**Hand-over after the customer visit: small metal-gear digital servo**

The customer makes components for radio-controlled models and small robots. It wants a metal-gear digital servo that turns a steering or control horn to a commanded angle. It will build 30,000 a year on its own lines and can tool up for new parts. This is a middle-priced product: cost counts, but stripped gears and returns hurt more.

**Performance**
- 1.1 N m at stall on 8.4 V, and 400 degrees per second unloaded on 7.4 V.
- Moves a 1.8 kg load on a 20 mm horn, intermittently.
- 180 degrees of commanded travel. It must survive being driven past that at full torque.
- No more than 1 degree of free play at the horn.

**Electrical**
- 6.0 to 8.4 V from the receiver, about 14 W at most.
- Command pulse of 0.5 to 2.5 ms every 20 ms.
- Three-way JR plug for 0.64 mm square pins at 2.54 mm pitch. The lead must take a 20 N tug.

**Fit**
- Stock horns: 21-tooth, 4.9 mm spline with an M2.5 screw.
- The customer's split tray closes round the body to an opening of 32.5 x 16.5 mm.
- Four standard rubber mounting grommets for 4.5 mm holes, on 38.6 x 8 mm centres.
- At most 25 mm below the tray's mounting face, 15 mm above it, and 48 mm long over the mounting points.
- No heavier than 35 g.

**Use and repair**
- Dry compartments at 0 to 40 °C. Water resistance is not asked for.
- Hobbyists should be able to change a stripped gear with only a screwdriver.

---

**What the horn asks of the motor**

The 1.8 kg load is 18 N on a 20 mm horn, or 0.35 N m. I rate the output at 0.37 N m. Stall is 1.1 N m, which is 1.1 / 0.020 = 55 N at the horn.

The tray leaves room for a brushed motor 13 mm across and 15 mm long. It gives 3.2 mN m/A, has 2.5 ohm and runs free at 22,000 rpm on 7.4 V. A speed of 400 degrees per second is 67 rpm. I let the greased gears slow the motor to 19,000 rpm, so the reduction must be about 285 : 1. With the current held at 1.95 A and an estimated gear efficiency of 0.62, stall torque is 1.95 x 0.0032 x 285 x 0.62 = 1.1 N m. A brushless motor would run cooler, but needs a dearer drive than a middle-priced servo carries.

**Folding 285 : 1 into a 32.5 mm opening**

Three meshes would need 6.6 : 1 each. At the output, a ten-tooth pinion of module 0.4 would then drive a 66-tooth wheel 26 mm across, and the tray opening is 16.5 mm wide. So there are four meshes: 10:62, 14:58, 11:37 and 10:33.

Four meshes in a row also fail. Their centre distances add up to 3 x 7.2 + 8.6 = 30.2 mm before the end gears' radii are counted. I fold the train between two fixed pins instead, one in the centre and one above the motor. The output axis lies 8.6 mm from the centre pin, and the end pin 7.2 mm beyond it.

The end pin shares its axis with the motor pinion. A small plastic hood covers the pinion and holds the pin, and the second gear has a hollow hub that fits over the hood.

**Teeth for stall**

At the output wheel's 6.6 mm pitch radius, stall puts 1.1 / 0.0066 = 167 N on the teeth. I estimate a flank pressure near 1,900 MPa, which rules out brass or aluminium wheels. The output and the three intermediate gears are 16MnCr5, case-hardened. Root bending and flank life must still be worked out for the moulded steel before I can say that no tooth strips.

Each intermediate gear is metal injection moulded, wheel and pinion in one, and the output gear is moulded with its shaft. A hob cutting a pinion that stands directly on a larger wheel would run into that wheel, and a pressed joint would be one more thing to slip. At 30,000 a year the moulds are justified. Bores are sized after sintering to 1.53 mm for the 1.5 mm pins.

The motor pinion is 42CrMo4, moulded the same way but hardened less, so that the knurl on the motor shaft can bite into its hub.

**Holding the output straight**

The horn's 55 N acts at mid-spline. The upper bearing sees up to about 135 N when the tooth load acts the same way, and the lower about 170 N when it acts the opposite way. A plain plastic bore could carry 135 / (5 x 2.5) = 11 MPa, but its wear would go straight into free play. I use two MR95 ball bearings, 5 x 9 x 2.5 mm. Their static rating, about 170 N in catalogues, leaves the lower one no margin. It must be confirmed against these loads when buying, or a stronger bearing found.

The lower bearing sits inside the output gear and on a boss of the gear deck, so only 1.3 mm of it stands below the teeth. Both bearings are slip fits, so no pressing force passes through the balls.

The output gear, splined shaft and stop lug are one piece. The spline root, 4.35 mm round a 2.5 mm thread, sees 16 x 1100 x 4.35 / (π x (4.35⁴ − 2.5⁴)) = 76 MPa in shear at stall, which is modest for this steel.

**Sensing and stopping**

A 270 degree potentiometer sits under the deck. Its shaft passes up through the bearing boss into an acetal coupler in the output gear. The coupler grips the gear but slides along the shaft, so the sensor carries no thrust.

The lug meets solid posts in the top case at 95 degrees each way, 5 degrees past the command and well inside the sensor's range. At a mean radius of 5.8 mm the force is 190 N. Over a contact of about 1.95 x 1.65 mm that is 59 MPa on the plastic.

**A case in three layers**

Gears go in from above, and the motor and electronics from below. That calls for a deck between them and a lid on each side. All three parts are injection moulded in PA6-GF30, with drafted walls and straight pulls. A metal middle section would shed heat better, but intermittent duty does not pay for it.

The mounting tabs belong to the top case, 22.2 mm above the base, and its mould parts under them. Half laps locate the seams. Four 1.6 x 23 mm screws enter from below and reach 4.7 mm into the top case's pilot holes.

**Board and wiring**

The 29 x 13.2 x 0.8 mm board lies flat under the motor. Ribs in the middle case clamp it against pads in the cover, so the motor's soldered tags do not carry it. Three short wires, about 26 mm long, reach the potentiometer and let the board lie beside the open case for soldering.

The three-core lead leaves through a TPU grommet moulded onto it. The grommet's hidden flange bears on about 10 mm² of the cover's wall, so a 20 N tug gives 2 MPa. The lead with its plug, motor, potentiometer, bearings, pins, bushes and screws are bought.

**Building and opening it**

1. Press the bushes and end pin in, and screw the potentiometer under the deck.
2. Slide the first gear under the hood and set the centre pin through it.
3. Fit the motor with its pinion from below.
4. Add the second gear, lower bearing, output gear, third gear and upper bearing. Grease them and lower the top case.
5. Solder the lead and sensor wires, set the board on its ribs and solder the motor tags. Close the cover, tighten the screws and stick on the label.

For repair, four screws free the top case, and the upper bearing slides off the shaft. The third, output and second gears then lift out in that order. The first gear is trapped under the hood beside the motor pinion. To free it, take off the cover, lift off the lower bearing, undo the two motor screws, lower the motor with its board a few millimetres, draw the centre pin and slide the gear out sideways.

**Verdict on each target**

- **Stall torque:** 1.1 N m by calculation; the efficiency and the bearings under this load are to be tested. If the efficiency proves below 0.62, the 1.95 A limit must rise. On 6 V with a hot winding it will fall short of this.
- **Speed:** 22,000 / 285 = 77 rpm, or 463 degrees per second, before grease drag. A winding that ran free at 19,000 rpm would give 400 with no margin, and the greased servo would fall short. At 400 this one still has (1 − 19,000 / 22,000) x 7.4 / 2.5 x 3.2 = 1.3 mN m to spare for drag. By the estimated efficiency, the gears lose 0.37 / 285 x (1 / 0.62 − 1) = 0.8 mN m even at the rated load, and should lose less unloaded. To be tested on a greased gear train, at 0 °C too.
- **1.8 kg load:** met in torque, as 0.35 N m is a third of the 1.1 N m at stall. Driven continuously at the rated torque, it puts about 1.1 W in the cold winding (0.65² x 2.5). From 40 °C I estimate that the winding would settle near 140 °C, close to the class F limit of 155 °C. The controller must cut the duty back. To be tested.
- **Travel:** met, 180 degrees commanded and 190 between stops.
- **Overrun:** not shown yet. The 59 MPa on the posts at stall is about half the strength of damp PA6-GF30 at room temperature. Its strength when hot and the stress at the posts' roots must be worked out; impact is to be tested.
- **Free play:** estimated at 0.85 degrees as drawn. Gear bores at their upper limit, 0.015 mm wider, add (0.015 / 6.6 + 0.03 / 18.3 + 0.03 / 64) x 57.3 = 0.25 degrees, so the worst servo misses at 1.1. That limit must come down; to be tested.
- **Supply:** about 14 W by calculation, once firmware, which this design doesn't include, keeps the controller's two limits. At its limit of 1.95 A the turning motor could draw 1.95 x 8.4 = 16.4 W, so the controller also holds the supply current, which is the motor's current times the duty, to 1.66 A (1.66 x 8.4 = 13.9 W). Stall itself takes only 1.95² x 2.5 = 9.5 W in the cold winding.
- **Command pulse:** read by the controller; to be tested with its firmware.
- **Plug, spline and horn screw:** met, with three 0.64 mm sockets at 2.54 mm pitch, 21 teeth on 4.9 mm and an M2.5 thread.
- **Lead tug:** low pressure on the wall; the grommet's bond to the lead is to be tested.
- **Tray:** met. The body is 32.0 x 16.2 mm, which leaves 0.25 mm at each end and 0.15 mm at each side.
- **Rubber grommets:** met, 4.5 mm open holes on 38.6 x 8 mm.
- **Height and length:** met, 22.2 mm below the mounting face, 12.9 mm above it and 43.5 mm over the tabs.
- **Mass:** to be weighed; about 28 g is usual for a metal-gear servo of this size. Here the bought parts without the lead come to about 14 g; case, gears, board and lead must be added up from the model.
- **Dry use:** accepted without seals. Water or fine dust can enter at the shaft.
- **Gear change by screwdriver:** met. The first, second, third and output gears are changed singly. The motor pinion can't be, as it is pressed onto the shaft of a motor soldered to the board. Motor, pinion, board, potentiometer and lead are therefore sold as one soldered spare, held by the two motor screws and the potentiometer's two. It is soldered in a jig that keeps the board 15.2 mm from the motor's front face, as in the case. It will cost the owner more than a gear.
- **Price:** not costed.

The fine first meshes stay open. The motor mesh has 1.31 tooth pairs in contact as drawn, and fewer as play lets its gears part. With a seat of 4.05 ± 0.04 mm for the motor's 4 mm nose, the fits could add up to 0.091 mm, which leaves 0.88 pairs. The seat is therefore moulded to 4.015 ± 0.015 mm and checked with pin gauges. That brings the sum down to 0.061 mm and keeps 1.02 pairs. Play in the motor's own bearings and errors in the moulded centre distance come on top, so a few motor meshes may still drop slightly below one pair. Both must be added to the sum, and the motor's seat moved toward the centre pin until one pair is kept. To be tested.

design.py (build123d, millimetres) builds the pieces and their assembly, and ends with product, the parts list, where each made piece names the folder of its shop programs. Its other words: bodies: what moves as one, the first standing still; joins: how the copies of a body hold; joints: a tree, each at 0 in the pose drawn; stops: copies that meet at the end of a range; couples: gears, screws, belts and cables; cables: drawn only; order: each copy with the way it comes from, and how far; show: about six seconds of the product at work; yearly: how many are made in a year; spec: the ratings, loads, sizes and flows of such a product; drives: what moves each axis; tools: tool points with their payload; tolerances: datums, sizes and fits that matter, by piece. Part 1 of 2:

FILE: design.py
import functools
import math
from collections import namedtuple

from build123d import *


# ---- Case outside. The origin is the middle of the base; the lead leaves at -X.
CASE_L, CASE_W, CASE_R = 32.0, 16.2, 0.9  # at the lower seam
LOWER_SEAM, UPPER_SEAM, SHOULDER, SHOULDER_EDGE = 7.6, 19.8, 29.1, 0.12
DRAFT, COVER_DRAFT = 0.5, 1.5
RELIEF_X, RELIEF_Y, RELIEF_H, RELIEF_R, FOOT_R, COVER_EDGE = 12.4, 4.6, 1.3, 1.0, 0.8, 0.5  # the cover's four corners, and the foot between them
LEDGE_Z, LEDGE_R, LEDGE_END, LEDGE_SLOPE, LEDGE_CORNER, LEDGE_EDGE = 29.7, 7.7, 15.6, 8, 0.6, 0.2
ROOF_Z, ROOF_R, ROOF_END, ROOF_SLOPE, ROOF_EDGE = 30.4, 7.4, 13.3, 46, 0.8
STEPS, STEP_EDGE = [(11.0, 30.75), (9.4, 31.1)], 0.12  # round the spline: diameter, top
SHAFT_HOLE = 5.2
TAB_Z, TAB_T, TAB_SPAN, TAB_W, TAB_R, TAB_HORN_R, TAB_EDGE = 22.2, 2.1, 43.5, 15.5, 0.5, 0.25, 0.18
MOUNT_X, MOUNT_Y, MOUNT_D, MOUNT_SLOT = 38.6, 8.0, 4.5, 2.5  # for standard servo grommets, with a waist of 4.5
RIB_T, RIB_H, RIB_L, RIB_R = 0.8, 1.5, 2.2, 3.6
LABEL_X, LABEL_L, LABEL_W, LABEL_R, LABEL_T, LABEL_SINK, LABEL_GAP = 7.3, 7.0, 10.8, 0.8, 0.1, 0.15, 0.1

# ---- Case inside
WALL, COVER_WALL, FLOOR = 0.9, 1.25, 0.9
LAP, LAP_PLAY, LAP_LEAD, LIP_H, RIM_H, RIM_T = 0.55, 0.03, 0.3, 0.6, 0.6, 0.8  # each seam is a half lap; the screw bosses meet face to face
CEILING, CORNER_CEILING, VAULT_R, VAULT_END, CEILING_RIB = 29.35, 28.2, 6.6, 12.0, 0.7
DECK_Z = 18.1  # underside of the gear deck
SCREW_X, SCREW_Y, BOSS_R, LONG_BOSS_R = 13.9, 6.0, 1.65, 1.8
SCREW_D, SCREW_L, SCREW_HEAD, SCREW_HEAD_H = 1.6, 23.0, 2.6, 0.8
SCREW_CLEAR, SCREW_PILOT, SCREW_SEAT = 1.8, 1.4, 2.1
LEAD_IN, INSIDE_R = 0.3, 0.3
FIT, END_FLOAT = 0.1, 0.1  # what a moulded seat and a stack between two mouldings leave free
# Four ribs of the middle case pilot the board by its notches, and clamp it on four pads of the cover.
CLAMP_XS, CLAMP_T, CLAMP_Y, TONGUE_Y, TONGUE_H, PAD_L = (-10.5, 0.4), 0.8, 4.9, 5.8, 0.7, 1.6

# ---- Axes
OUT_X, CENTRE_X, END_X = -7.6, 1.0, 8.2  # output
TRAVEL = 95  # each way to the stops; 90 are commanded

# ---- Gear train, 285 : 1
# Each wheel is metal injection moulded in one with its pinion. The teeth are a little short, so that the hardened tips keep a land of 0.4 modules.
PRESSURE_ANGLE, ADDENDUM, DEDENDUM, ROOT_ROUND, BACKLASH, TOOTH_LEAD = 20, 0.9, 1.15, 0.35, 0.01, 0.15
MOTOR_DEDENDUM, MOTOR_BACKLASH = 1.35, 0.06  # the first mesh runs free wherever the motor stands in its seat
Gear = namedtuple("Gear", "module teeth shift z0 z1 dedendum backlash", defaults=(DEDENDUM, BACKLASH))  # z0 and z1 are the heights of the faces
MOTOR_PINION, WHEEL_1 = Gear(0.2, 10, 0.4, 19.8, 21.1, MOTOR_DEDENDUM), Gear(0.2, 62, -0.4, 20.1, 20.9, MOTOR_DEDENDUM, MOTOR_BACKLASH)
PINION_1, WHEEL_2 = Gear(0.2, 14, 0.4, 20.9, 22.4), Gear(0.2, 58, -0.4, 21.1, 22.2)
PINION_2, WHEEL_3 = Gear(0.3, 11, 0.4, 25.4, 27.3), Gear(0.3, 37, -0.4, 25.6, 27.3)
PINION_3, OUTPUT = Gear(0.4, 10, 0.4, 22.4, 25.6), Gear(0.4, 33, -0.4, 22.4, 25.4)
BELL_D, BELL_BORE, BELL_ROOF = 8.0, 5.8, 23.7  # the hub of gear 2 covers the hood
PIN_D, PIN_CHAMFER, CENTRE_PIN_L, END_PIN_L, END_PIN_Z = 1.5, 0.15, 11.0, 7.0, 22.1  # both pins are shut in between deck and top case
GEAR_BORE, BUSH_BORE, END_PIN_SEAT = PIN_D + 0.03, PIN_D, PIN_D - 0.015  # running fit sized after sintering, push fit without shake, press fit in the hood
BUSH_D, BUSH_L, BUSH_GRIP, BUSH_BOSS, BUSH_PROUD = 3.0, 1.5, 0.03, 4.8, 0.15
DECK_BUSH_Z, TOP_BUSH_Z = WHEEL_1.z0 - BUSH_L, WHEEL_3.z1 + END_FLOAT
HOOD_D, HOOD_BORE, HOOD_WINDOW, HOOD_TOP, HOOD_MOUTH, HOOD_BOSS = 5.3, 3.0, 21.3, 22.3, 7.5, 3.6
GEAR_ROOM = 0.2  # between a wheel's tips and the case

# ---- Output shaft
SPLINE_TEETH, SPLINE_D, SPLINE_ROOT, SPLINE_LAND, SPLINE_FLOOR = 21, 4.9, 4.35, 0.2, 0.08  # servo spline 21T, parallel, for stock horns
SPLINE_Z, SPLINE_TOP, SPLINE_END, SPLINE_CHAMFER, SPLINE_RUN_OUT = 30.9, 35.1, 4.2, 0.45, 0.9
HORN_THREAD, HORN_THREAD_L, HORN_DRILL, HORN_DRILL_L, HORN_SINK = 2.5, 5.5, 2.05, 6.5, 3.1  # M2.5 for the horn's screw
BEARING_BORE, BEARING_D, BEARING_W, BEARING_EDGE = 5.0, 9.0, 2.5, 0.15  # MR95; both slip on by hand, on an h5 journal and in an H6 seat
BEARING_INNER, BEARING_OUTER = 6.1, 7.9  # where the rings' faces end
LOWER_BEARING_Z, UPPER_BEARING_Z, BEARING_BOSS = 21.1, 27.5, 10.8
COLLAR_D, HUB_D, RING_RELIEF = 5.5, 11.4, 0.15
LUG_ANGLE, LUG_TOP, STOP_POST_Z, STOP_POST_END = 22, 27.3, 25.65, 4.2  # the gear's lug meets a post with 190 N at stall
COUPLER_L, COUPLER_W, COUPLER_H = 4.0, 3.0, 2.0
CRUSH, WIPE, CRUSH_R, CRUSH_PITCH = 0.09, 0.02, 0.25, 0.9  # ribs hold the coupler in the gear; inside they only wipe the sensor's flats, which slide lengthwise
COUPLER_Z = LOWER_BEARING_Z + BEARING_W + RING_RELIEF

MOTOR_D, MOTOR_L, MOTOR_SHAFT, MOTOR_NOSE, MOTOR_NOSE_H, MOTOR_TAIL, MOTOR_TAIL_H = 13.0, 15.0, 1.0, 4.0, 0.6, 3.4, 0.8
MOTOR_SCREW_Y, MOTOR_SCREW, MOTOR_SCREW_L, MOTOR_SCREW_HEAD, MOTOR_SCREW_SEAT, MOTOR_THREAD_L = 4.5, 1.6, 3.0, 3.2, 19.4, 2.3
MOTOR_TAG_Y, MOTOR_TAG_W, MOTOR_TAG_L = 4.2, 1.1, 1.7
MOTOR_PINION_BORE, MOTOR_KNURL, MOTOR_HUB_Z = MOTOR_SHAFT, 1.04, 19.0  # the knurl bites in the hub, the plain end pilots the teeth; a flat ram stops on the shaft's end
POCKET_PLAY, POCKET_T = 0.05, 0.9  # the pocket lies close round the can, and leads its heat to three walls
NOSE_PLAY = 0.015  # on the diameter: the nose's seat centres the motor for the first mesh
POT_D, POT_H, POT_COLLAR, POT_COLLAR_H, POT_SHAFT, POT_FLATS, POT_SHAFT_TOP = 8.0, 3.6, 3.0, 1.2, 2.0, 1.2, 25.4
POT_FLOAT = 0.2  # the sprung wiper's end play each way, twice the output's: the ball bearings take all thrust
POT_EAR_X, POT_EAR_W, POT_EAR_T, POT_EAR_Z, POT_TAG_PITCH, POT_TAG_L = 5.6, 2.6, 0.7, 15.2, 2.0, 1.2
POT_SCREW, POT_SCREW_L, POT_SCREW_HEAD, POT_PILOT = 1.4, 4.0, 2.4, 1.2
BOARD_L, BOARD_W, BOARD_T, BOARD_Z, BOARD_CUT_X, BOARD_CUT_Y, BOARD_CUT_R = 29.0, 13.2, 0.8, 2.1, 12.0, 4.1, 1.9
BOARD_NOTCH, BOARD_TAIL_HOLE, TAG_HOLE, LEAD_HOLE, SENSOR_HOLE = 1.0, 4.0, 1.3, 0.7, 0.5
LEAD_PADS = [(-10.6, y) for y in (-1.8, 0.0, 1.8)]  # signal, supply, ground
SENSOR_PADS = [(x, -4.8) for x in (-8.5, -6.9, -5.3)]  # ground, wiper, 3.3 V
SENSOR_WIRE = 0.6
# The middle one of the sensor's wires, and the way across to the next. They are about 26 long, so that the board is soldered beside the open case.
SENSOR_LOOP = [((-5.6, 0.0, 11.2), (1, 0.2, 0), (0, 1, 0)), ((-3.0, 2.6, 10.9), (0.6, 1, -0.1), (0, 0, 1)), ((-1.0, 3.2, 10.0), (1, -0.7, -0.2), (0, 0, 1)),
               ((-0.4, -0.5, 9.0), (0, -1, -0.2), (0, 0, 1)), ((-2.8, -4.2, 7.8), (-1, -0.5, -0.3), (0.5, -0.5, 0.7))]

# ---- Bands of the fits that set the gears' centres, under and over the size as drawn
GEAR_BORE_BAND, PINION_BORE_BAND = [-0.01, 0.015], [0, 0.025]  # sized bores, gauged after hardening
BUSH_SEAT_BAND, PIN_SEAT_BAND, NOSE_SEAT_BAND = [-0.04, 0.03], [-0.035, 0.03], [-0.015, 0.015]  # moulded seats, whose core pins are ground to suit; the nose's is checked with pin gauges

# ---- Grommet, lead and plug
CORE_D, LEAD_Z = 1.1, 7.2
GROMMET_OUT, GROMMET_TIP, GROMMET_ROOT, GROMMET_R = 3.0, (4.5, 2.3), (5.6, 3.4), 0.9
GROMMET_WINDOW, GROMMET_FLANGE, GROMMET_FLANGE_T, NOTCH_R = (4.7, 2.4), (6.6, 4.2), 0.8, 0.5  # the flange takes a pull on the lead to the wall
GROMMET_NECK = (GROMMET_WINDOW[0], GROMMET_WINDOW[1] + 0.2)  # the case squeezes it
PLUG_PITCH, PLUG_L, PLUG_W, PLUG_T, PLUG_BEVEL = 2.54, 14.5, 7.9, 2.4, 0.4  # JR servo plug, for 0.64 square pins
PLUG_REAR_L, PLUG_REAR_W, PLUG_REAR_T = 5.2, 8.2, PLUG_PITCH  # such plugs stand side by side on a receiver
CONTACT_W, CONTACT_L, CONTACT_X, LATCH_X = 1.4, 10.5, 3.0, 7.0
PLUG_PLACE = Location((-11.1, 26.0, 24.2), (4.5, -12.3, 14.3))
LEAD_PATH = [
    ((-21.4, -0.2, 9.4), (0.0, 1.0, 0.0)), ((-23.6, -0.2, 13.2), (-0.1, 1.0, -0.1)), ((-25.8, 0.0, 16.9), (-0.4, 0.8, -0.3)),
    ((-27.2, 0.6, 20.2), (-0.7, 0.6, -0.4)), ((-27.4, 2.2, 23.2), (-0.8, 0.6, -0.3)), ((-26.6, 4.3, 25.8), (-0.8, 0.6, -0.1)),
    ((-24.6, 6.6, 28.2), (-0.6, 0.8, -0.2)), ((-22.0, 8.6, 29.3), (-0.4, 0.8, -0.5)), ((-19.4, 9.9, 29.3), (-0.4, 0.6, -0.7)),
    ((-17.0, 10.9, 28.6), (-0.5, 0.4, -0.8)), ((-14.4, 11.7, 27.2), (-0.5, 0.4, -0.8)), ((-10.1, 12.3, 25.1), (-0.4, 0.6, -0.7)),
    ((-5.6, 12.9, 22.8), (-0.5, 0.8, -0.4)), ((-2.6, 13.7, 19.0), (-0.4, 0.9, 0.0)), ((-2.7, 14.4, 13.2), (0.2, 1.0, 0.0)),
    ((-7.3, 14.8, 9.7), (0.1, 0.8, -0.6)), ((-11.8, 15.5, 13.0), (-0.3, 0.9, -0.3)), ((-13.3, 16.3, 19.8), (-0.2, 1.0, -0.1)),
    ((-15.3, 16.8, 25.6), (0.0, 1.0, -0.1)), ((-16.4, 17.1, 28.6), (0.1, 1.0, -0.1)), ((-16.3, 17.4, 32.2), (0.2, 1.0, -0.1)),
    ((-15.0, 17.5, 35.7), (0.2, 1.0, -0.2)), ((-13.0, 17.8, 38.8), (0.1, 0.9, -0.3)), ((-10.8, 18.3, 40.0), (-0.2, 0.9, -0.3)),
    ((-8.8, 19.0, 39.5), (-0.3, 0.9, 0.1)), ((-7.9, 19.7, 37.0), (0.1, 1.0, 0.2)), ((-9.3, 20.2, 34.2), (0.2, 1.0, 0.0)),
    ((-11.8, 20.5, 31.8), (0.2, 1.0, -0.1)), ((-14.2, 20.6, 29.7), (0.1, 1.0, -0.1)), ((-15.6, 20.7, 27.1), (-0.1, 1.0, 0.0)),
    ((-15.4, 20.6, 24.4), (-0.3, 0.9, -0.1)), ((-13.4, 21.0, 19.4), (-0.4, 0.9, -0.1)), ((-11.6, 21.7, 13.9), (-0.3, 0.9, 0.1)),
    ((-12.5, 22.6, 7.7), (0.2, 1.0, 0.1)), ((-17.1, 23.1, 4.0), (0.1, 0.8, -0.6)), ((-21.4, 24.0, 7.4), (-0.4, 0.9, -0.3)),
    ((-21.1, 24.7, 13.4), (-0.3, 0.9, 0.0)), ((-19.0, 25.2, 18.2), (-0.3, 1.0, 0.1)), ((-16.6, 25.3, 21.3), (-0.2, 1.0, 0.1)),
    ((-14.0, 25.3, 23.0), (-0.2, 1.3, 0.3)),
]

UP = (Align.CENTER, Align.CENTER, Align.MIN)
DOWN = (Align.CENTER, Align.CENTER, Align.MAX)
CORNERS = [(sx * SCREW_X, sy * SCREW_Y) for sx in (-1, 1) for sy in (-1, 1)]
POT_SCREWS = [(OUT_X + side * POT_EAR_X, 0) for side in (-1, 1)]
MOTOR_SCREWS = [(END_X, side * MOTOR_SCREW_Y) for side in (-1, 1)]
TAG_PADS = [(END_X, side * MOTOR_TAG_Y) for side in (-1, 1)]
UPPER_INSET = (UPPER_SEAM - LOWER_SEAM) * math.tan(math.radians(DRAFT))
LIP_TOP, BOARD_TOP = LOWER_SEAM + LIP_H, BOARD_Z + BOARD_T
SEAT_TOP, LOWER_SEAT_TOP = UPPER_BEARING_Z + BEARING_W, LOWER_BEARING_Z + BEARING_W
PIN_TOPS = [(CENTRE_X, DECK_BUSH_Z + CENTRE_PIN_L), (END_X, END_PIN_Z + END_PIN_L)]
STOP_ANGLE = 180 - TRAVEL - LUG_ANGLE / 2


# ---- Sketches and features that several pieces share

def outline(z, inset=0.0):
    """The case in plan, drawn in by inset."""
    with BuildSketch(Plane.XY.offset(z)) as plan:
        RectangleRounded(CASE_L - 2 * inset, CASE_W - 2 * inset, max(CASE_R - inset, 0.5))
    return plan.sketch


def room_plan(z, inset, boss=BOSS_R):
    """The room inside the walls, less the four screw bosses."""
    with BuildSketch(Plane.XY.offset(z)) as plan:
        Rectangle(CASE_L - 2 * inset, CASE_W - 2 * inset)
        with GridLocations(2 * (SCREW_X - boss + 5), 2 * (SCREW_Y - boss + 5), 2, 2):
            RectangleRounded(10, 10, boss, mode=Mode.SUBTRACT)
        fillet(plan.vertices().filter_by(lambda v: abs(v.X) > CASE_L / 2 - inset - 0.01 or abs(v.Y) > CASE_W / 2 - inset - 0.01), 1.5 * INSIDE_R)
    return plan.sketch


def drafted(plan, start, end, angle=DRAFT, edge=INSIDE_R):
    """A plan at start, drawn in by the draft toward end, where its edge is rounded."""
    way = (0, 0, math.copysign(1, end - start))
    with BuildPart() as p:
        extrude(plan, abs(end - start), dir=way)
        draft(p.faces().filter_by(Plane.XY, reverse=True), Plane((0, 0, start), z_dir=way), angle)
        if edge:
            fillet(at_level(p.part, end), edge)
    return p.part


def tongue(z, inset, height):
    """The inner half of a seam's lap, with its lead-in."""
    with BuildPart() as p:
        extrude(outline(z, inset), height)
        chamfer(at_level(p.part, z + height), LAP_LEAD)
    return p.part


def roof_plan(z, radius, end, corner=0.0):
    """Round about the output, square at the motor end."""
    with BuildSketch(Plane.XY.offset(z)) as plan:
        with BuildLine():
            Polyline((OUT_X, -radius), (end, -radius), (end, radius), (OUT_X, radius))
            ThreePointArc((OUT_X, radius), (OUT_X - radius, 0), (OUT_X, -radius))
        make_face()
        if corner:
            fillet(plan.vertices().group_by(Axis.X)[-1], corner)
    return plan.sketch


def discs(z, d, *places):
    with BuildSketch(Plane.XY.offset(z)) as plan:
        with Locations(*places):
            Circle(d / 2)
    return plan.sketch


def turned(points, x=0.0, y=0.0):
    """A solid of revolution about an upright axis, from its (diameter, z) corners."""
    with BuildPart() as p:
        with BuildSketch(Plane.XZ):
            Polygon(*[(d / 2, z) for d, z in points], align=None)
        revolve(axis=Axis.Z)
    return Pos(x, y) * p.part


def seat(d, mouth, floor, x=0.0, y=0.0, lead=LEAD_IN, taper=0.0):
    """The room of a round seat or bore with a lead-in at its mouth."""
    way = math.copysign(lead, floor - mouth)
    end = d - 2 * abs(floor - mouth) * math.tan(math.radians(taper))
    return turned([(0, mouth), (d + 2 * lead, mouth), (d, mouth + way), (end, floor), (0, floor)], x, y)


def at_level(shape, z):
    """The edges that lie flat at a height."""
    return shape.edges().filter_by(lambda e: abs(e.bounding_box().min.Z - z) < 1e-3 and abs(e.bounding_box().max.Z - z) < 1e-3)


def grommet_notch(up):
    """Half of the grommet's window and the pocket for its flange, in the wall above (up = 1) or below the lower seam."""
    with BuildPart() as p:
        for x, length, (w, h) in ((-CASE_L / 2 - 1, 1 + COVER_WALL, GROMMET_WINDOW), (-CASE_L / 2 + COVER_WALL, 1, GROMMET_FLANGE)):
            with BuildSketch(Plane.YZ.offset(x)):
                with Locations((0, LEAD_Z - up * 2)):
                    RectangleRounded(w, h + 4, NOTCH_R)
            extrude(amount=length)
    return p.part


def tip_d(gear):
    return gear.module * (gear.teeth + 2 * (ADDENDUM + gear.shift))


def root_d(gear):
    return gear.module * (gear.teeth - 2 * (gear.dedendum - gear.shift))


def half_tooth(gear, r):
    """Half the angle, in radians, that an involute tooth takes at radius r."""
    a = math.radians(PRESSURE_ANGLE)
    base = gear.module * gear.teeth / 2 * math.cos(a)
    b = math.acos(min(base / r, 1))
    thick = gear.module * (math.pi / 2 + 2 * gear.shift * math.tan(a)) - gear.backlash
    return thick / (gear.module * gear.teeth) + math.tan(a) - a - math.tan(b) + b


def polar(r, a):
    return r * math.cos(a), r * math.sin(a)


def tooth_plan(gear):
    """An involute spur gear with rounded roots and one tooth on +X, on its lower face."""
    root, tip, pitch, m = root_d(gear) / 2, tip_d(gear) / 2, 2 * math.pi / gear.teeth, gear.module
    foot = root + ROOT_ROUND * m
    flank = [(r, half_tooth(gear, r)) for r in (foot + (tip - foot) * f for f in (0, 0.15, 0.35, 0.65, 1))]
    blend, floor = (root + ROOT_ROUND * m / 4, flank[0][1] + ROOT_ROUND * m / 3 / root), (root, flank[0][1] + ROOT_ROUND * m * 0.85 / root)
    edges = []
    for k in range(gear.teeth):
        for side in (-1, 1):
            place = [polar(r, k * pitch + side * a) for r, a in (floor, blend, *flank)]
            edges += [Edge.make_three_point_arc(*place[:3]), Edge.make_spline(place[2:])]
        for r, a, middle in ((tip, flank[-1][1], k * pitch), (root, pitch / 2 - floor[1], (k + 0.5) * pitch)):
            edges.append(Edge.make_three_point_arc(*(polar(r, middle + side * a) for side in (-1, 0, 1))))
    with BuildSketch(Plane.XY.offset(gear.z0)) as plan:
        add(Face(Wire(edges)))
    return plan.sketch


def teeth(gear, lead=0):
    """A gear's toothed body. lead: 1 or -1 chamfers the upper or the lower end, which slides into mesh."""
    with BuildPart() as p:
        extrude(tooth_plan(gear), gear.z1 - gear.z0, dir=(0, 0, 1))
        if lead:
            end, inner, outer = gear.z1 if lead > 0 else gear.z0, tip_d(gear) - 2 * TOOTH_LEAD, tip_d(gear) + 2 * TOOTH_LEAD
            add(turned([(inner, end), (outer, end), (outer, end - lead * 2 * TOOTH_LEAD)]), mode=Mode.SUBTRACT)
    return p.part


# ---- Case

def tabs():
    root, top = CASE_L / 2 - 0.3, TAB_Z + TAB_T
    with BuildSketch(Plane.XY.offset(TAB_Z)) as plan:
        RectangleRounded(TAB_SPAN, TAB_W, TAB_R)
        with GridLocations(MOUNT_X, MOUNT_Y, 2, 2):
            Circle(MOUNT_D / 2, mode=Mode.SUBTRACT)
        with GridLocations(TAB_SPAN, MOUNT_Y, 2, 2):
            Rectangle(MOUNT_D, MOUNT_SLOT, mode=Mode.SUBTRACT)
        fillet(plan.vertices().filter_by(lambda v: abs(abs(abs(v.Y) - MOUNT_Y / 2) - MOUNT_SLOT / 2) < 0.01), TAB_HORN_R)
    with BuildPart() as p:
        add(drafted(plan.sketch, TAB_Z, top, edge=TAB_EDGE))
        with BuildSketch(Plane.XZ):
            with BuildLine():
                Polyline((root, top + RIB_H), (root, top - 1), (root + RIB_L, top - 1), (root + RIB_L, top))
                RadiusArc((root + RIB_L, top), (root, top + RIB_H), RIB_R)
            make_face()
            mirror(about=Plane.YZ)
        extrude(amount=RIB_T / 2, both=True)
    return p.part


@functools.cache
def top_skin():
    with BuildPart() as p:
        extrude(outline(UPPER_SEAM, UPPER_INSET), TAB_Z - UPPER_SEAM)
        extrude(outline(TAB_Z, UPPER_INSET), SHOULDER - TAB_Z, taper=DRAFT)
        fillet(at_level(p.part, SHOULDER), SHOULDER_EDGE)
        extrude(roof_plan(SHOULDER, LEDGE_R, LEDGE_END, LEDGE_CORNER), LEDGE_Z - SHOULDER, taper=LEDGE_SLOPE)
        fillet(at_level(p.part, LEDGE_Z), LEDGE_EDGE)
        extrude(roof_plan(LEDGE_Z, ROOF_R, ROOF_END), ROOF_Z - LEDGE_Z, taper=ROOF_SLOPE)
        fillet(at_level(p.part, ROOF_Z), ROOF_EDGE)
        for d, top in STEPS:
            extrude(discs(ROOF_Z, d, (OUT_X, 0)), top - ROOF_Z)
            fillet(at_level(p.part, top), STEP_EDGE)
        with BuildSketch(Plane.XY.offset(ROOF_Z)):
            with Locations((LABEL_X, 0)):
                RectangleRounded(LABEL_L + 2 * LABEL_GAP, LABEL_W + 2 * LABEL_GAP, LABEL_R + LABEL_GAP)
        extrude(amount=-LABEL_SINK, mode=Mode.SUBTRACT)
        add(tabs())
    return p.part


def make_top_case():
    in_wall = CASE_W / 2 - WALL + 0.1
    with BuildPart() as p:
        add(top_skin())
        # gear room and the rebate for the deck's rim
        add(drafted(room_plan(UPPER_SEAM, UPPER_INSET + WALL), UPPER_SEAM, CORNER_CEILING), mode=Mode.SUBTRACT)
        add(drafted(roof_plan(CORNER_CEILING, VAULT_R, VAULT_END, 1.0), CORNER_CEILING, CEILING, 10), mode=Mode.SUBTRACT)
        extrude(outline(UPPER_SEAM, UPPER_INSET + LAP), RIM_H, mode=Mode.SUBTRACT)
        # bosses for the bearing and the two bushes, ribbed to each other and to the side walls
        extrude(discs(UPPER_BEARING_Z, BEARING_BOSS, (OUT_X, 0)), CEILING - UPPER_BEARING_Z)
        with BuildSketch(Plane.XY.offset(TOP_BUSH_Z + BUSH_PROUD)):
            with Locations((CENTRE_X, 0), (END_X, 0)):
                Circle(BUSH_BOSS / 2)
                Rectangle(CEILING_RIB, 2 * in_wall)
            with Locations(((OUT_X + END_X) / 2, 0)):
                Rectangle(END_X - OUT_X, CEILING_RIB)
        extrude(amount=CEILING - TOP_BUSH_Z - BUSH_PROUD)
        # two solid stop posts between the bearing and wheel 3, joined to the side walls over their whole height
        with BuildSketch(Plane.XY.offset(STOP_POST_Z)):
            face_end = OUT_X + in_wall / math.tan(math.radians(STOP_ANGLE))
            Polygon((OUT_X, 0), (OUT_X + STOP_POST_END, 0), (OUT_X + STOP_POST_END, in_wall), (face_end, in_wall), align=None)
            for x, r in ((OUT_X, BEARING_D / 2 + LEAD_IN), (CENTRE_X, tip_d(WHEEL_3) / 2 + GEAR_ROOM)):
                with Locations((x, 0)):
                    Circle(r, mode=Mode.SUBTRACT)
            mirror(about=Plane.XZ)
        extrude(amount=CEILING - STOP_POST_Z, dir=(0, 0, 1))
        # seats
        add(seat(BEARING_D, UPPER_BEARING_Z, SEAT_TOP + END_FLOAT, OUT_X, lead=LEAD_IN - 0.05), mode=Mode.SUBTRACT)
        extrude(discs(UPPER_BEARING_Z, BEARING_OUTER, (OUT_X, 0)), BEARING_W + END_FLOAT + 0.1, mode=Mode.SUBTRACT)
        extrude(discs(UPPER_BEARING_Z, SHAFT_HOLE, (OUT_X, 0)), 5, mode=Mode.SUBTRACT)
        for x, top in PIN_TOPS:
            add(seat(BUSH_D - BUSH_GRIP, TOP_BUSH_Z + BUSH_PROUD, TOP_BUSH_Z + BUSH_L, x), mode=Mode.SUBTRACT)
            extrude(discs(TOP_BUSH_Z, PIN_D + 2 * FIT, (x, 0)), top + END_FLOAT - TOP_BUSH_Z, mode=Mode.SUBTRACT)
        for x, y in CORNERS:
            add(seat(SCREW_PILOT, UPPER_SEAM + RIM_H, CORNER_CEILING, x, y, taper=DRAFT), mode=Mode.SUBTRACT)
    return p.part


def pocket_plan(z):
    """The block round the motor: it fills the case's end, and runs from an arc about the can out to the side walls."""
    r = MOTOR_D / 2 + POCKET_PLAY + POCKET_T + (z - LIP_TOP) * math.tan(math.radians(DRAFT))
    with BuildSketch(Plane.XY.offset(z)) as plan:
        with Locations((END_X - r * math.sqrt(2) + 30 / math.sqrt(2), 0)):
            RectangleRounded(30, 30, r, rotation=45)
        Rectangle(CASE_L - WALL, CASE_W - WALL, mode=Mode.INTERSECT)
    return plan.sketch


def clamp_rib(x, side):
    """A rib down a side wall. Its shoulder bears on the board, and its tongue enters the board's notch."""
    edge, wall, tip = BOARD_W / 2, CASE_W / 2 - WALL / 2, BOARD_TOP - TONGUE_H
    lean = (DECK_Z - BOARD_TOP) * math.tan(math.radians(DRAFT))
    side_view = [(CLAMP_Y - lean, DECK_Z), (CLAMP_Y, BOARD_TOP), (TONGUE_Y, BOARD_TOP), (TONGUE_Y, tip + LEAD_IN), (TONGUE_Y + LEAD_IN, tip),
                 (edge - LEAD_IN, tip), (edge, tip + LEAD_IN), (edge + 0.06, LIP_TOP), (wall, LIP_TOP), (wall, DECK_Z)]
    end_view = [(CLAMP_T / 2 + lean, DECK_Z), (CLAMP_T / 2, BOARD_TOP), (CLAMP_T / 2 - 0.15, tip)]
    with BuildPart() as p:
        with BuildSketch(Plane.YZ.offset(x)):
            Polygon(*[(side * y, z) for y, z in side_view[::side]], align=None)
        extrude(amount=CLAMP_T, both=True)
        with BuildSketch(Plane.XZ):
            Polygon(*[(x - u, z) for u, z in end_view], *[(x + u, z) for u, z in end_view[::-1]], align=None)
        extrude(amount=CASE_W, both=True, mode=Mode.INTERSECT)
    return p.part


def hood_window(bottom):
    """The room under the hood: round the motor pinion, and open toward gear 1."""
    with BuildPart() as p:
        with BuildSketch(Plane.XY.offset(bottom)):
            with Locations((END_X, 0)):
                Circle(HOOD_D / 2 + 0.1)
            with Locations((HOOD_MOUTH, 0)):
                Rectangle(HOOD_D, 2 * HOOD_D, align=(Align.MIN, Align.CENTER), mode=Mode.SUBTRACT)
            with Locations((END_X, 0)):
                Circle(HOOD_BORE / 2)
        extrude(amount=HOOD_WINDOW - bottom)
    return p.part


def make_middle_case():
    pocket, boss_top = MOTOR_D + 2 * POCKET_PLAY, LOWER_SEAT_TOP - 0.2
    mouth = pocket + 2 * (DECK_Z - LIP_TOP) * math.tan(math.radians(DRAFT))
    with BuildPart() as p:
        extrude(outline(LOWER_SEAM), UPPER_SEAM - LOWER_SEAM, taper=DRAFT)
        add(drafted(room_plan(LOWER_SEAM, WALL, LONG_BOSS_R), LOWER_SEAM, DECK_Z), mode=Mode.SUBTRACT)
        extrude(outline(LOWER_SEAM, LAP), LIP_H, mode=Mode.SUBTRACT)
        add(grommet_notch(1), mode=Mode.SUBTRACT)
        # under the deck: motor pocket, the board's ribs, and the potentiometer's two bosses, one ribbed to the end wall
        loft([pocket_plan(DECK_Z), pocket_plan(LIP_TOP)], ruled=True)
        add(seat(mouth, LIP_TOP, DECK_Z, END_X, taper=DRAFT), mode=Mode.SUBTRACT)
        add([clamp_rib(x, side) for x in CLAMP_XS for side in (-1, 1)])
        with BuildSketch(Plane.XY.offset(POT_EAR_Z)):
            with Locations(*POT_SCREWS):
                Circle(POT_EAR_W / 2 + 0.1)
            with Locations(POT_SCREWS[0]):
                Rectangle(CASE_L / 2 - WALL / 2 + POT_SCREWS[0][0], 2 * WALL, align=(Align.MAX, Align.CENTER))
        extrude(amount=DECK_Z - POT_EAR_Z)
        # on the deck: locating rim, bearing boss with its shoulder, both flatted for wheel 1, bush boss, hood
        add(tongue(UPPER_SEAM, UPPER_INSET + LAP + LAP_PLAY, RIM_H))
        extrude(room_plan(UPPER_SEAM, UPPER_INSET + LAP + LAP_PLAY + RIM_T), RIM_H, mode=Mode.SUBTRACT)
        add(turned([(0, UPPER_SEAM), (BEARING_INNER, UPPER_SEAM), (BEARING_INNER, LOWER_BEARING_Z), (BEARING_BORE, LOWER_BEARING_Z),
                    (BEARING_BORE, boss_top - LEAD_IN), (BEARING_BORE - 2 * LEAD_IN, boss_top), (0, boss_top)], OUT_X))
        with BuildSketch(Plane.XY.offset(UPPER_SEAM)):
            with Locations((CENTRE_X, 0)):
                Rectangle(tip_d(WHEEL_1) + 2 * GEAR_ROOM, BEARING_INNER)
        extrude(amount=boss_top - UPPER_SEAM, mode=Mode.SUBTRACT)
        extrude(discs(UPPER_SEAM, BUSH_BOSS, (CENTRE_X, 0)), WHEEL_1.z0 - BUSH_PROUD - UPPER_SEAM)
        add(turned([(0, UPPER_SEAM), (HOOD_D, UPPER_SEAM), (HOOD_D - 0.1, HOOD_TOP), (HOOD_BOSS, HOOD_TOP), (HOOD_BOSS - 0.1, BELL_ROOF), (0, BELL_ROOF)], END_X))
        add(hood_window(DECK_Z), mode=Mode.SUBTRACT)
        # seats and holes
        add(seat(MOTOR_NOSE + NOSE_PLAY, DECK_Z, DECK_Z + MOTOR_NOSE_H + END_FLOAT, END_X), mode=Mode.SUBTRACT)
        add(seat(END_PIN_SEAT, BELL_ROOF, END_PIN_Z, END_X), mode=Mode.SUBTRACT)
        add(seat(BUSH_D - BUSH_GRIP, WHEEL_1.z0 - BUSH_PROUD, DECK_BUSH_Z, CENTRE_X), mode=Mode.SUBTRACT)
        extrude(discs(DECK_Z, POT_D + 2 * FIT, (OUT_X, 0)), END_FLOAT, mode=Mode.SUBTRACT)
        add(seat(POT_COLLAR + FIT, DECK_Z + END_FLOAT, DECK_Z + POT_COLLAR_H + END_FLOAT, OUT_X), mode=Mode.SUBTRACT)
        extrude(discs(DECK_Z, POT_SHAFT + 3 * FIT, (OUT_X, 0)), boss_top - DECK_Z, mode=Mode.SUBTRACT)
        extrude(discs(DECK_Z, MOTOR_SCREW + 2 * FIT, *MOTOR_SCREWS), UPPER_SEAM - DECK_Z, mode=Mode.SUBTRACT)
        extrude(discs(MOTOR_SCREW_SEAT, MOTOR_SCREW_HEAD + 2 * FIT, *MOTOR_SCREWS), UPPER_SEAM - MOTOR_SCREW_SEAT, mode=Mode.SUBTRACT)
        for x, y in POT_SCREWS:
            add(seat(POT_PILOT, POT_EAR_Z, POT_EAR_Z + POT_SCREW_L - 0.1, x, y, 0.2), mode=Mode.SUBTRACT)
        extrude(discs(DECK_Z, SCREW_CLEAR, *CORNERS), UPPER_SEAM + RIM_H - DECK_Z, mode=Mode.SUBTRACT)
        extrude(discs(DECK_Z, SCREW_CLEAR, *CORNERS), DECK_Z - LOWER_SEAM, dir=(0, 0, -1), taper=-DRAFT, mode=Mode.SUBTRACT)
    return p.part


@functools.cache
def cover_skin():
    with BuildSketch(Plane.XY.offset(LOWER_SEAM)) as foot:
        Rectangle(CASE_L, CASE_W)
        with GridLocations(2 * RELIEF_X + 10, 2 * RELIEF_Y + 10, 2, 2):
            RectangleRounded(10, 10, RELIEF_R, mode=Mode.SUBTRACT)
        fillet(foot.vertices().filter_by(lambda v: abs(v.X) > CASE_L / 2 - 0.01 or abs(v.Y) > CASE_W / 2 - 0.01), FOOT_R)
    with BuildPart() as p:
        add(drafted(outline(LOWER_SEAM), LOWER_SEAM, RELIEF_H, COVER_DRAFT, COVER_EDGE))
        add(drafted(foot.sketch, LOWER_SEAM, 0, COVER_DRAFT, COVER_EDGE))
    return p.part


def make_bottom_cover():
    with BuildPart() as p:
        add(cover_skin())
        add(tongue(LOWER_SEAM, LAP + LAP_PLAY, LIP_H))
        # the board lies on a step at each corner, and on a pad under each of the middle case's ribs
        add(drafted(room_plan(LIP_TOP, COVER_WALL), LIP_TOP, BOARD_Z, edge=0), mode=Mode.SUBTRACT)
        add(drafted(room_plan(BOARD_Z, COVER_WALL + 0.1, BOSS_R + 0.8), BOARD_Z, FLOOR), mode=Mode.SUBTRACT)
        with BuildSketch(Plane.XY.offset(FLOOR)):
            with Locations(*[(x, 0) for x in CLAMP_XS]):
                Rectangle(PAD_L, CASE_W - COVER_WALL)
            with Locations((CLAMP_XS[0], 0)):
                Rectangle(PAD_L, CASE_W - COVER_WALL, align=(Align.MAX, Align.CENTER))
            Rectangle(CASE_L, 2 * CLAMP_Y, mode=Mode.SUBTRACT)
        extrude(amount=BOARD_Z - FLOOR)
        add(grommet_notch(-1), mode=Mode.SUBTRACT)
        add(seat(MOTOR_D + 3 * FIT, LIP_TOP, BOARD_TOP, END_X, lead=FIT, taper=DRAFT), mode=Mode.SUBTRACT)
        extrude(discs(0, SCREW_CLEAR, *CORNERS), LIP_TOP, mode=Mode.SUBTRACT)
        extrude(discs(0, SCREW_HEAD + 2 * FIT, *CORNERS), SCREW_SEAT, mode=Mode.SUBTRACT)
    return p.part


def make_label():
    with BuildPart() as p:
        with BuildSketch():
            RectangleRounded(LABEL_L, LABEL_W, LABEL_R)
        extrude(amount=LABEL_T)
    return p.part


def lead_slot(x):
    with BuildSketch(Plane.YZ.offset(x)) as plan:
        SlotCenterToCenter(2 * CORE_D, CORE_D)
    return plan.sketch


def make_grommet():
    """Moulded onto the lead, and bonded to its PVC over the whole length. Its origin lies on the lead, in the case's outer face."""
    with BuildPart() as p:
        for x, (w, h) in ((0, GROMMET_ROOT), (-GROMMET_OUT, GROMMET_TIP)):
            with BuildSketch(Plane.YZ.offset(x)):
                RectangleRounded(w, h, GROMMET_R)
        loft()
        fillet(p.faces().sort_by(Axis.X)[0].edges(), GROMMET_R / 2)
        for x, length, (w, h) in ((0, COVER_WALL, GROMMET_NECK), (COVER_WALL, GROMMET_FLANGE_T, GROMMET_FLANGE)):
            with BuildSketch(Plane.YZ.offset(x)):
                RectangleRounded(w, h, NOTCH_R)
            extrude(amount=length)
        extrude(lead_slot(0), 5, both=True, mode=Mode.SUBTRACT)
    return p.part


# ---- Gears. Each stands on its own axis, at its height in the servo.

def make_motor_pinion(bore=MOTOR_PINION_BORE):
    gear = MOTOR_PINION
    with BuildPart() as p:
        add(teeth(gear, 1))
        extrude(discs(MOTOR_HUB_Z, tip_d(gear) + FIT, (0, 0)), gear.z0 - MOTOR_HUB_Z)
        add(seat(bore, MOTOR_HUB_Z, gear.z1), mode=Mode.SUBTRACT)
    return p.part


def make_first_gear(bore=GEAR_BORE):
    with BuildPart() as p:
        add(teeth(WHEEL_1))
        add(teeth(PINION_1, 1))
        add(seat(bore, PINION_1.z1, WHEEL_1.z0), mode=Mode.SUBTRACT)
    return p.part


def make_second_gear(bore=GEAR_BORE):
    with BuildPart() as p:
        add(teeth(WHEEL_2))
        add(turned([(0, WHEEL_2.z1), (BELL_D, WHEEL_2.z1), (BELL_D - 0.06, PINION_2.z0 - LEAD_IN), (BELL_D - 2 * LEAD_IN, PINION_2.z0), (0, PINION_2.z0)]))
        add(teeth(PINION_2, 1))
        add(seat(BELL_BORE, WHEEL_2.z0, BELL_ROOF, taper=DRAFT), mode=Mode.SUBTRACT)
        add(seat(bore, BELL_ROOF, PINION_2.z1), mode=Mode.SUBTRACT)
    return p.part


def make_third_gear(bore=GEAR_BORE):
    with BuildPart() as p:
        add(teeth(WHEEL_3))
        add(teeth(PINION_3, -1))
        add(seat(bore, PINION_3.z0, WHEEL_3.z1), mode=Mode.SUBTRACT)
    return p.part


def spline():
    """Parallel serrations whose grooves run out at the case, with a chamfered end."""
    land, floor, pitch = SPLINE_LAND / SPLINE_D, SPLINE_FLOOR / SPLINE_ROOT, 2 * math.pi / SPLINE_TEETH
    tooth = [(SPLINE_ROOT, floor - pitch / 2), (SPLINE_D, -land), (SPLINE_D, land), (SPLINE_ROOT, pitch / 2 - floor)]
    flare = 2 * SPLINE_D - SPLINE_END
    with BuildPart() as p:
        with BuildSketch(Plane.XY.offset(SPLINE_Z)):
            Polygon(*[polar(d / 2, k * pitch + a) for k in range(SPLINE_TEETH) for d, a in tooth], align=None)
        extrude(amount=SPLINE_TOP - SPLINE_Z)
        add(turned([(0, SPLINE_Z), (SPLINE_D - 0.05, SPLINE_Z), (SPLINE_ROOT - 0.1, SPLINE_Z + SPLINE_RUN_OUT), (0, SPLINE_Z + SPLINE_RUN_OUT)]))
        add(turned([(SPLINE_END, SPLINE_TOP), (flare, SPLINE_TOP), (flare, SPLINE_TOP - 2 * SPLINE_CHAMFER)]), mode=Mode.SUBTRACT)
    return p.part


def coupler_pocket():
    with BuildSketch(Plane.XY.offset(COUPLER_Z)) as plan:
        SlotOverall(COUPLER_L, COUPLER_W)
    return plan.sketch


def output_body(stock=0.0):
    """Spline, journal, collar, teeth, stop lug and hub in one. stock: what the two bearing seats keep on the diameter for grinding."""
    lug_r, flank = tip_d(OUTPUT) / 2 - 0.05, math.radians(180 - LUG_ANGLE / 2)
    with BuildPart() as p:
        add(spline())
        add(turned([(0, SPLINE_Z), (SPLINE_D + 0.02, SPLINE_Z), (SPLINE_D + 0.02, SEAT_TOP + LEAD_IN), (BEARING_BORE + stock, SEAT_TOP), (BEARING_BORE + stock, UPPER_BEARING_Z),
                    (COLLAR_D, UPPER_BEARING_Z), (COLLAR_D, OUTPUT.z1), (0, OUTPUT.z1)]))
        add(teeth(OUTPUT))
        add(turned([(0, LOWER_BEARING_Z), (HUB_D - 2 * LEAD_IN, LOWER_BEARING_Z), (HUB_D, LOWER_BEARING_Z + LEAD_IN), (HUB_D, OUTPUT.z0), (0, OUTPUT.z0)]))
        # the lug runs from the collar out over teeth that never mesh
        with BuildSketch(Plane.XY.offset(OUTPUT.z1)):
            with BuildLine():
                Polyline(polar(lug_r, -flank), (0, 0), polar(lug_r, flank))
                ThreePointArc(polar(lug_r, flank), (-lug_r, 0), polar(lug_r, -flank))
            make_face()
        extrude(amount=LUG_TOP - OUTPUT.z1, dir=(0, 0, 1))
        # from below: the lower bearing's seat, a relief for its inner ring, the coupler's pocket
        add(seat(BEARING_D - stock, LOWER_BEARING_Z, LOWER_SEAT_TOP), mode=Mode.SUBTRACT)
        extrude(discs(LOWER_BEARING_Z, BEARING_OUTER, (0, 0)), COUPLER_Z - LOWER_BEARING_Z, mode=Mode.SUBTRACT)
        extrude(coupler_pocket(), COUPLER_H, mode=Mode.SUBTRACT)
    return p.part


def make_output_gear():
    top, point = SPLINE_TOP, HORN_DRILL / 2 / math.tan(math.radians(59))
    with BuildPart() as p:
        add(output_body())
        # tapped hole for the horn's screw
        add(turned([(0, top), (HORN_SINK, top), (HORN_THREAD, top - (HORN_SINK - HORN_THREAD) / 2), (HORN_THREAD, top - HORN_THREAD_L),
                    (HORN_DRILL, top - HORN_THREAD_L), (HORN_DRILL, top - HORN_DRILL_L), (0, top - HORN_DRILL_L - point)]), mode=Mode.SUBTRACT)
    return p.part


def flatted(z, d, flats):
    with BuildSketch(Plane.XY.offset(z)) as plan:
        Circle(d / 2)
        Rectangle(2 * d, flats, mode=Mode.INTERSECT)
    return plan.sketch


def make_coupler():
    """Six crush ribs bear on the gear's pocket, and four wipe the flats of the sensor's shaft, which enters by a funnel."""
    with BuildPart() as p:
        with BuildSketch():
            SlotOverall(COUPLER_L - FIT, COUPLER_W - FIT)
            add(flatted(0, POT_SHAFT + 2 * FIT, POT_FLATS + FIT), mode=Mode.SUBTRACT)
            for across in (COUPLER_W + CRUSH - 2 * CRUSH_R, POT_FLATS - WIPE + 2 * CRUSH_R):
                with GridLocations(CRUSH_PITCH, across, 2, 2):
                    Circle(CRUSH_R)
            with GridLocations(COUPLER_L + CRUSH - 2 * CRUSH_R, 0, 2, 1):
                Circle(CRUSH_R)
        extrude(amount=COUPLER_H)
        with BuildSketch():
            SlotOverall(COUPLER_L + 2 * FIT, COUPLER_W + 2 * FIT)
        envelope = extrude(amount=COUPLER_H, mode=Mode.PRIVATE)
        add(envelope.chamfer(LEAD_IN, None, at_level(envelope, COUPLER_H)), mode=Mode.INTERSECT)
        mouth = flatted(0, POT_SHAFT + 2 * FIT + 2 * LEAD_IN, POT_FLATS + FIT + 2 * LEAD_IN)
        add(drafted(mouth, 0, 1.5 * LEAD_IN, 45, edge=0), mode=Mode.SUBTRACT)
    return p.part


def board_plan():
    with BuildSketch() as plan:
        Rectangle(BOARD_L, BOARD_W)
        with GridLocations(2 * BOARD_CUT_X + 10, 2 * BOARD_CUT_Y + 10, 2, 2):
            RectangleRounded(10, 10, BOARD_CUT_R, mode=Mode.SUBTRACT)
        with Locations(*[(x, side * (TONGUE_Y - 2 * FIT + BOARD_NOTCH)) for x in CLAMP_XS for side in (-1, 1)]):
            SlotOverall(2 * BOARD_NOTCH, BOARD_NOTCH, rotation=90, mode=Mode.SUBTRACT)
        with Locations((END_X, 0)):
            Circle(BOARD_TAIL_HOLE / 2, mode=Mode.SUBTRACT)
    return plan.sketch


def make_board():
    with BuildPart() as p:
        extrude(board_plan(), BOARD_T)
        for d, places in ((TAG_HOLE, TAG_PADS), (LEAD_HOLE, LEAD_PADS), (SENSOR_HOLE, SENSOR_PADS)):
            extrude(discs(0, d, *places), BOARD_T, mode=Mode.SUBTRACT)
    return p.part


# ---- Bought parts

def make_pin(length):
    with BuildPart() as p:
        Cylinder(PIN_D / 2, length, align=UP)
        chamfer(p.edges().filter_by(GeomType.CIRCLE), PIN_CHAMFER)
    return p.part


def make_bush():
    with BuildPart() as p:
        Cylinder(BUSH_D / 2, BUSH_L, align=UP)
        Cylinder(BUSH_BORE / 2, BUSH_L, align=UP, mode=Mode.SUBTRACT)
        chamfer(p.edges().filter_by(GeomType.CIRCLE), PIN_CHAMFER)
    return p.part

def make_motor():
    """Can, magnets, plastic brush cap and tags; the front face is z = 0."""
    with BuildPart() as p:
        Cylinder(MOTOR_D / 2, MOTOR_L, align=DOWN)
        fillet(at_level(p.part, 0), 0.5)
        Cylinder(MOTOR_NOSE / 2, MOTOR_NOSE_H, align=UP)
        with Locations((0, 0, -MOTOR_L)):
            Cylinder(MOTOR_TAIL / 2, MOTOR_TAIL_H, align=DOWN)
            with GridLocations(0, 2 * MOTOR_TAG_Y, 1, 2):
                Box(MOTOR_TAG_W, 0.3, MOTOR_TAG_L, align=DOWN)
        extrude(discs(-2.6, 9.6, (0, 0)), -11, mode=Mode.SUBTRACT)
        extrude(discs(MOTOR_NOSE_H, MOTOR_SHAFT + 0.04, (0, 0)), -MOTOR_L - MOTOR_NOSE_H - 0.5, mode=Mode.SUBTRACT)
        extrude(discs(0, MOTOR_SCREW, (0, MOTOR_SCREW_Y), (0, -MOTOR_SCREW_Y)), -MOTOR_THREAD_L, mode=Mode.SUBTRACT)
    return p.part


def make_motor_rotor():
    """Shaft, armature and commutator."""
    top, tail = MOTOR_PINION.z1 - DECK_Z, -MOTOR_L - 0.4
    with BuildPart() as p:
        add(turned([(0, top), (MOTOR_SHAFT - 0.2, top), (MOTOR_SHAFT, top - 0.1), (MOTOR_SHAFT, -2.7), (2.4, -2.7), (2.4, -3), (7.6, -3), (7.6, -4), (9.2, -4),
                    (9.2, -10.6), (7.6, -10.6), (7.6, -11.6), (2.4, -11.6), (2.4, -13.5), (MOTOR_SHAFT, -13.5), (MOTOR_SHAFT, tail), (0, tail)]))
        extrude(discs(MOTOR_HUB_Z - DECK_Z, MOTOR_KNURL, (0, 0)), MOTOR_PINION.z0 - MOTOR_HUB_Z)
    return p.part


WIPER_Z, WIPER_T, WIPER_D = -1.2, 1.0, 6.2


def make_potentiometer():
    """Body with a pilot collar, two ears and three tags; the front face is z = 0."""
    with BuildPart() as p:
        Cylinder(POT_D / 2, POT_H, align=DOWN)
        Cylinder(POT_COLLAR / 2, POT_COLLAR_H, align=UP)
        with BuildSketch(Plane.XY.offset(POT_EAR_Z - DECK_Z)):
            SlotCenterToCenter(2 * POT_EAR_X, POT_EAR_W)
            with GridLocations(2 * POT_EAR_X, 0, 2, 1):
                Circle(POT_SCREW / 2 + 0.1, mode=Mode.SUBTRACT)
        extrude(amount=-POT_EAR_T)
        with Locations((0, 0, -POT_H)):
            with GridLocations(0, POT_TAG_PITCH, 1, 3):
                Box(0.3, 0.8, POT_TAG_L, align=DOWN)
        extrude(discs(WIPER_Z, POT_SHAFT + 0.06, (0, 0)), POT_COLLAR_H - WIPER_Z, mode=Mode.SUBTRACT)
        extrude(discs(WIPER_Z + POT_FLOAT, WIPER_D + 0.4, (0, 0)), -WIPER_T - 2 * POT_FLOAT, mode=Mode.SUBTRACT)
    return p.part


def make_potentiometer_shaft():
    """Flatted shaft and wiper disc."""
    flat_from = COUPLER_Z - LEAD_IN - DECK_Z
    with BuildPart() as p:
        extrude(discs(WIPER_Z, WIPER_D, (0, 0)), -WIPER_T)
        extrude(discs(WIPER_Z, POT_SHAFT, (0, 0)), flat_from - WIPER_Z)
        extrude(flatted(flat_from, POT_SHAFT, POT_FLATS), POT_SHAFT_TOP - DECK_Z - flat_from)
        chamfer(at_level(p.part, POT_SHAFT_TOP - DECK_Z), 0.2)
    return p.part


def make_bearing_inner():
    with BuildPart() as p:
        Cylinder(BEARING_INNER / 2, BEARING_W, align=UP)
        Cylinder(BEARING_BORE / 2, BEARING_W, align=UP, mode=Mode.SUBTRACT)
        chamfer(p.edges().filter_by(GeomType.CIRCLE).group_by(SortBy.RADIUS)[0], BEARING_EDGE)
    return p.part


def make_bearing_outer():
    with BuildPart() as p:
        Cylinder(BEARING_D / 2, BEARING_W, align=UP)
        chamfer(p.edges().filter_by(GeomType.CIRCLE), BEARING_EDGE)
        Cylinder(BEARING_INNER / 2 + 0.005, BEARING_W, align=UP, mode=Mode.SUBTRACT)
        for z in (0, BEARING_W - 0.2):
            extrude(discs(z, BEARING_OUTER, (0, 0)), 0.2, mode=Mode.SUBTRACT)
    return p.part


def make_screw(d, length, head, height):
    """Cross-recessed pan head on z = 0, shank toward -Z."""
    with BuildPart() as p:
        Cylinder(head / 2, height, align=UP)
        fillet(at_level(p.part, height), height / 2)
        Cylinder(d / 2, length, align=DOWN)
        chamfer(at_level(p.part, -length), d / 8)
        with BuildSketch(Plane.XY.offset(height)):
            Rectangle(d, d / 4)
            Rectangle(d / 4, d)
        extrude(amount=-0.7 * height, mode=Mode.SUBTRACT)
    return p.part


def make_plug():
    """Housing along +X from its rear face, bevelled on top, with its latch windows underneath."""
    with BuildPart() as p:
        for length, w, t, bevel in ((PLUG_L, PLUG_W, PLUG_T, PLUG_BEVEL), (PLUG_REAR_L, PLUG_REAR_W, PLUG_REAR_T, PLUG_BEVEL / 2)):
            with BuildSketch(Plane.YZ) as section:
                Rectangle(w, t)
                chamfer(section.vertices().group_by(Axis.Y)[-1], bevel)
            extrude(amount=length)
        chamfer(p.faces().sort_by(Axis.X)[-1].edges(), 0.25)
        for x, length, size, taper in ((0, CONTACT_X + CONTACT_L, CONTACT_W + 0.1, 0), (0, PLUG_L, 0.8, 0), (PLUG_L, -0.35, 1.4, 45)):
            with BuildSketch(Plane.YZ.offset(x)):
                with GridLocations(PLUG_PITCH, 0, 3, 1):
                    Rectangle(size, size)
            extrude(amount=length, taper=taper, mode=Mode.SUBTRACT)
        with Locations((LATCH_X + 1, 0, 0)):
            with GridLocations(0, PLUG_PITCH, 1, 3):
                Box(3, 1.2, PLUG_T, align=DOWN, mode=Mode.SUBTRACT)
    return p.part


def make_contact():
    """Crimp barrel, box socket and the lance that latches in the housing's window."""
    with BuildPart() as p:
        with BuildSketch(Plane.YZ.offset(CONTACT_X)):
            Circle(CONTACT_W / 2 - 0.05)
        extrude(amount=CONTACT_L / 3)
        with BuildSketch(Plane.YZ.offset(CONTACT_X + CONTACT_L)):
            Rectangle(CONTACT_W, CONTACT_W)
            Rectangle(0.64, 0.64, mode=Mode.SUBTRACT)
        extrude(amount=-2 * CONTACT_L / 3)
        with Locations((LATCH_X, 0, -CONTACT_W / 2)):
            Box(1, 0.8, 0.35, align=DOWN)
    return p.part


# ---- How the gears stand in mesh

def meshed(angle, gear, other, toward):
    """The angle of the gear that lies in direction toward (0 or 180) from one that stands at angle."""
    return (toward + 180 + 180 / other.teeth - (angle - toward) * gear.teeth / other.teeth) % (360 / other.teeth)


ANGLE_3 = meshed(0, OUTPUT, PINION_3, 0)
ANGLE_2 = meshed(ANGLE_3, WHEEL_3, PINION_2, 0)
ANGLE_1 = meshed(ANGLE_2, WHEEL_2, PINION_1, 180)
ANGLE_MOTOR = meshed(ANGLE_1, WHEEL_1, MOTOR_PINION, 0)


def lead_core(side):
    """One core of the lead (-1 signal, 0 supply, 1 ground), from its pad to its contact."""
    y, wall = side * CORE_D, -CASE_L / 2
    pad, socket = LEAD_PADS[side + 1], PLUG_PLACE * Pos(0, side * PLUG_PITCH)
    into = (socket * Pos(1, 0)).position - socket.position
    places = [Vector(wall - GROMMET_OUT, y, LEAD_Z), *(Vector(at) + Vector(across) * y for at, across in LEAD_PATH), socket.position]
    points = [((*pad, BOARD_TOP), (0, 0, 1)), ((wall + COVER_WALL + 0.4, y, LEAD_Z), (-1, 0, 0)), ((wall - GROMMET_OUT + 0.4, y, LEAD_Z), (-1, 0, 0))]
    points += [(b, ((b - a).normalized() + (c - b).normalized()).normalized()) for a, b, c in zip(places, places[1:], places[2:])]
    points += [(socket.position, into), (socket.position + into * CONTACT_X, into)]
    return [["case", list(at), list(way)] for at, way in points]


def sensor_wire(k):
    """One of the potentiometer's wires (0 ground, 1 wiper, 2 supply), from its tag round the loop to its pad."""
    tag = [OUT_X, (k - 1) * POT_TAG_PITCH, DECK_Z - POT_H - POT_TAG_L]
    loop = [["case", list(Vector(at) + Vector(across) * (k - 1) * (SENSOR_WIRE + FIT)), list(way)] for at, way, across in SENSOR_LOOP]
    return [["case", tag, [0, 0, -1]], *loop, ["case", [*SENSOR_PADS[k], BOARD_TOP], [0, 0, -1]]]


if __name__ == "__main__":
    bush, inner, outer, contact = make_bush(), make_bearing_inner(), make_bearing_outer(), make_contact()
    case_screw = make_screw(SCREW_D, SCREW_L, SCREW_HEAD, SCREW_HEAD_H)
    motor_screw = make_screw(MOTOR_SCREW, MOTOR_SCREW_L, MOTOR_SCREW_HEAD, 1.3)
    sensor_screw = make_screw(POT_SCREW, POT_SCREW_L, POT_SCREW_HEAD, 0.8)
    assembly = Compound(children=[
        Location() * make_middle_case(),  # Middle case-1
        Location() * make_top_case(),  # Top case-1
        Location() * make_bottom_cover(),  # Bottom cover-1
        Location((LABEL_X, 0, ROOF_Z - LABEL_SINK)) * make_label(),  # Label-1
        Location((-CASE_L / 2, 0, LEAD_Z)) * make_grommet(),  # Grommet-1
        *[Location((x, y, SCREW_SEAT), (180, 0, 0)) * case_screw for x, y in CORNERS],  # Case screw
        Location((OUT_X, 0, 0)) * make_output_gear(),  # Output gear-1
        Location((OUT_X, 0, COUPLER_Z)) * make_coupler(),  # Coupler-1
        *[Location((OUT_X, 0, z)) * inner for z in (LOWER_BEARING_Z, UPPER_BEARING_Z)],  # Bearing inner ring
        *[Location((OUT_X, 0, z)) * outer for z in (LOWER_BEARING_Z, UPPER_BEARING_Z)],  # Bearing outer ring
        Location((CENTRE_X, 0, 0), ANGLE_3) * make_third_gear(),  # Third gear-1
        Location((END_X, 0, 0), ANGLE_2) * make_second_gear(),  # Second gear-1
        Location((CENTRE_X, 0, 0), ANGLE_1) * make_first_gear(),  # First gear-1
        Location((END_X, 0, 0), ANGLE_MOTOR) * make_motor_pinion(),  # Motor pinion-1
        Location((CENTRE_X, 0, DECK_BUSH_Z)) * make_pin(CENTRE_PIN_L),  # Centre pin-1
        Location((END_X, 0, END_PIN_Z)) * make_pin(END_PIN_L),  # End pin-1
        Location((CENTRE_X, 0, DECK_BUSH_Z)) * bush,  # Bush-1
        *[Location((x, 0, TOP_BUSH_Z)) * bush for x in (CENTRE_X, END_X)],  # Bush
        Location((END_X, 0, DECK_Z)) * make_motor(),  # Motor-1
        Location((END_X, 0, DECK_Z)) * make_motor_rotor(),  # Motor rotor-1
        *[Location((x, y, MOTOR_SCREW_SEAT)) * motor_screw for x, y in MOTOR_SCREWS],  # Motor screw
        Location((OUT_X, 0, DECK_Z)) * make_potentiometer(),  # Potentiometer-1
        Location((OUT_X, 0, DECK_Z)) * make_potentiometer_shaft(),  # Potentiometer shaft-1
        *[Location((x, y, POT_EAR_Z - POT_EAR_T), (180, 0, 0)) * sensor_screw for x, y in POT_SCREWS],  # Sensor screw
        Location((0, 0, BOARD_Z)) * make_board(),  # Control board-1
        PLUG_PLACE * make_plug(),  # Plug-1
        *[PLUG_PLACE * Pos(0, k * PLUG_PITCH) * contact for k in (-1, 0, 1)],  # Plug contact
    ])

CASE = {"material": "PA6-GF30", "finish": "#1f2020 plastic"}
GEAR = {"material": "case-hardening steel 16MnCr5", "finish": "steel"}
PIN = {"material": "bearing steel 100Cr6", "finish": "steel"}
MOTOR = "brushed DC motor 13 x 15, neodymium magnets, class F winding, 7.4 V, 22000 rpm, 2.5 ohm, 3.2 mN m/A, 1.0 shaft knurled up to 1.04"
POT = "rotary potentiometer 5 kOhm, 270 degrees, flatted shaft"
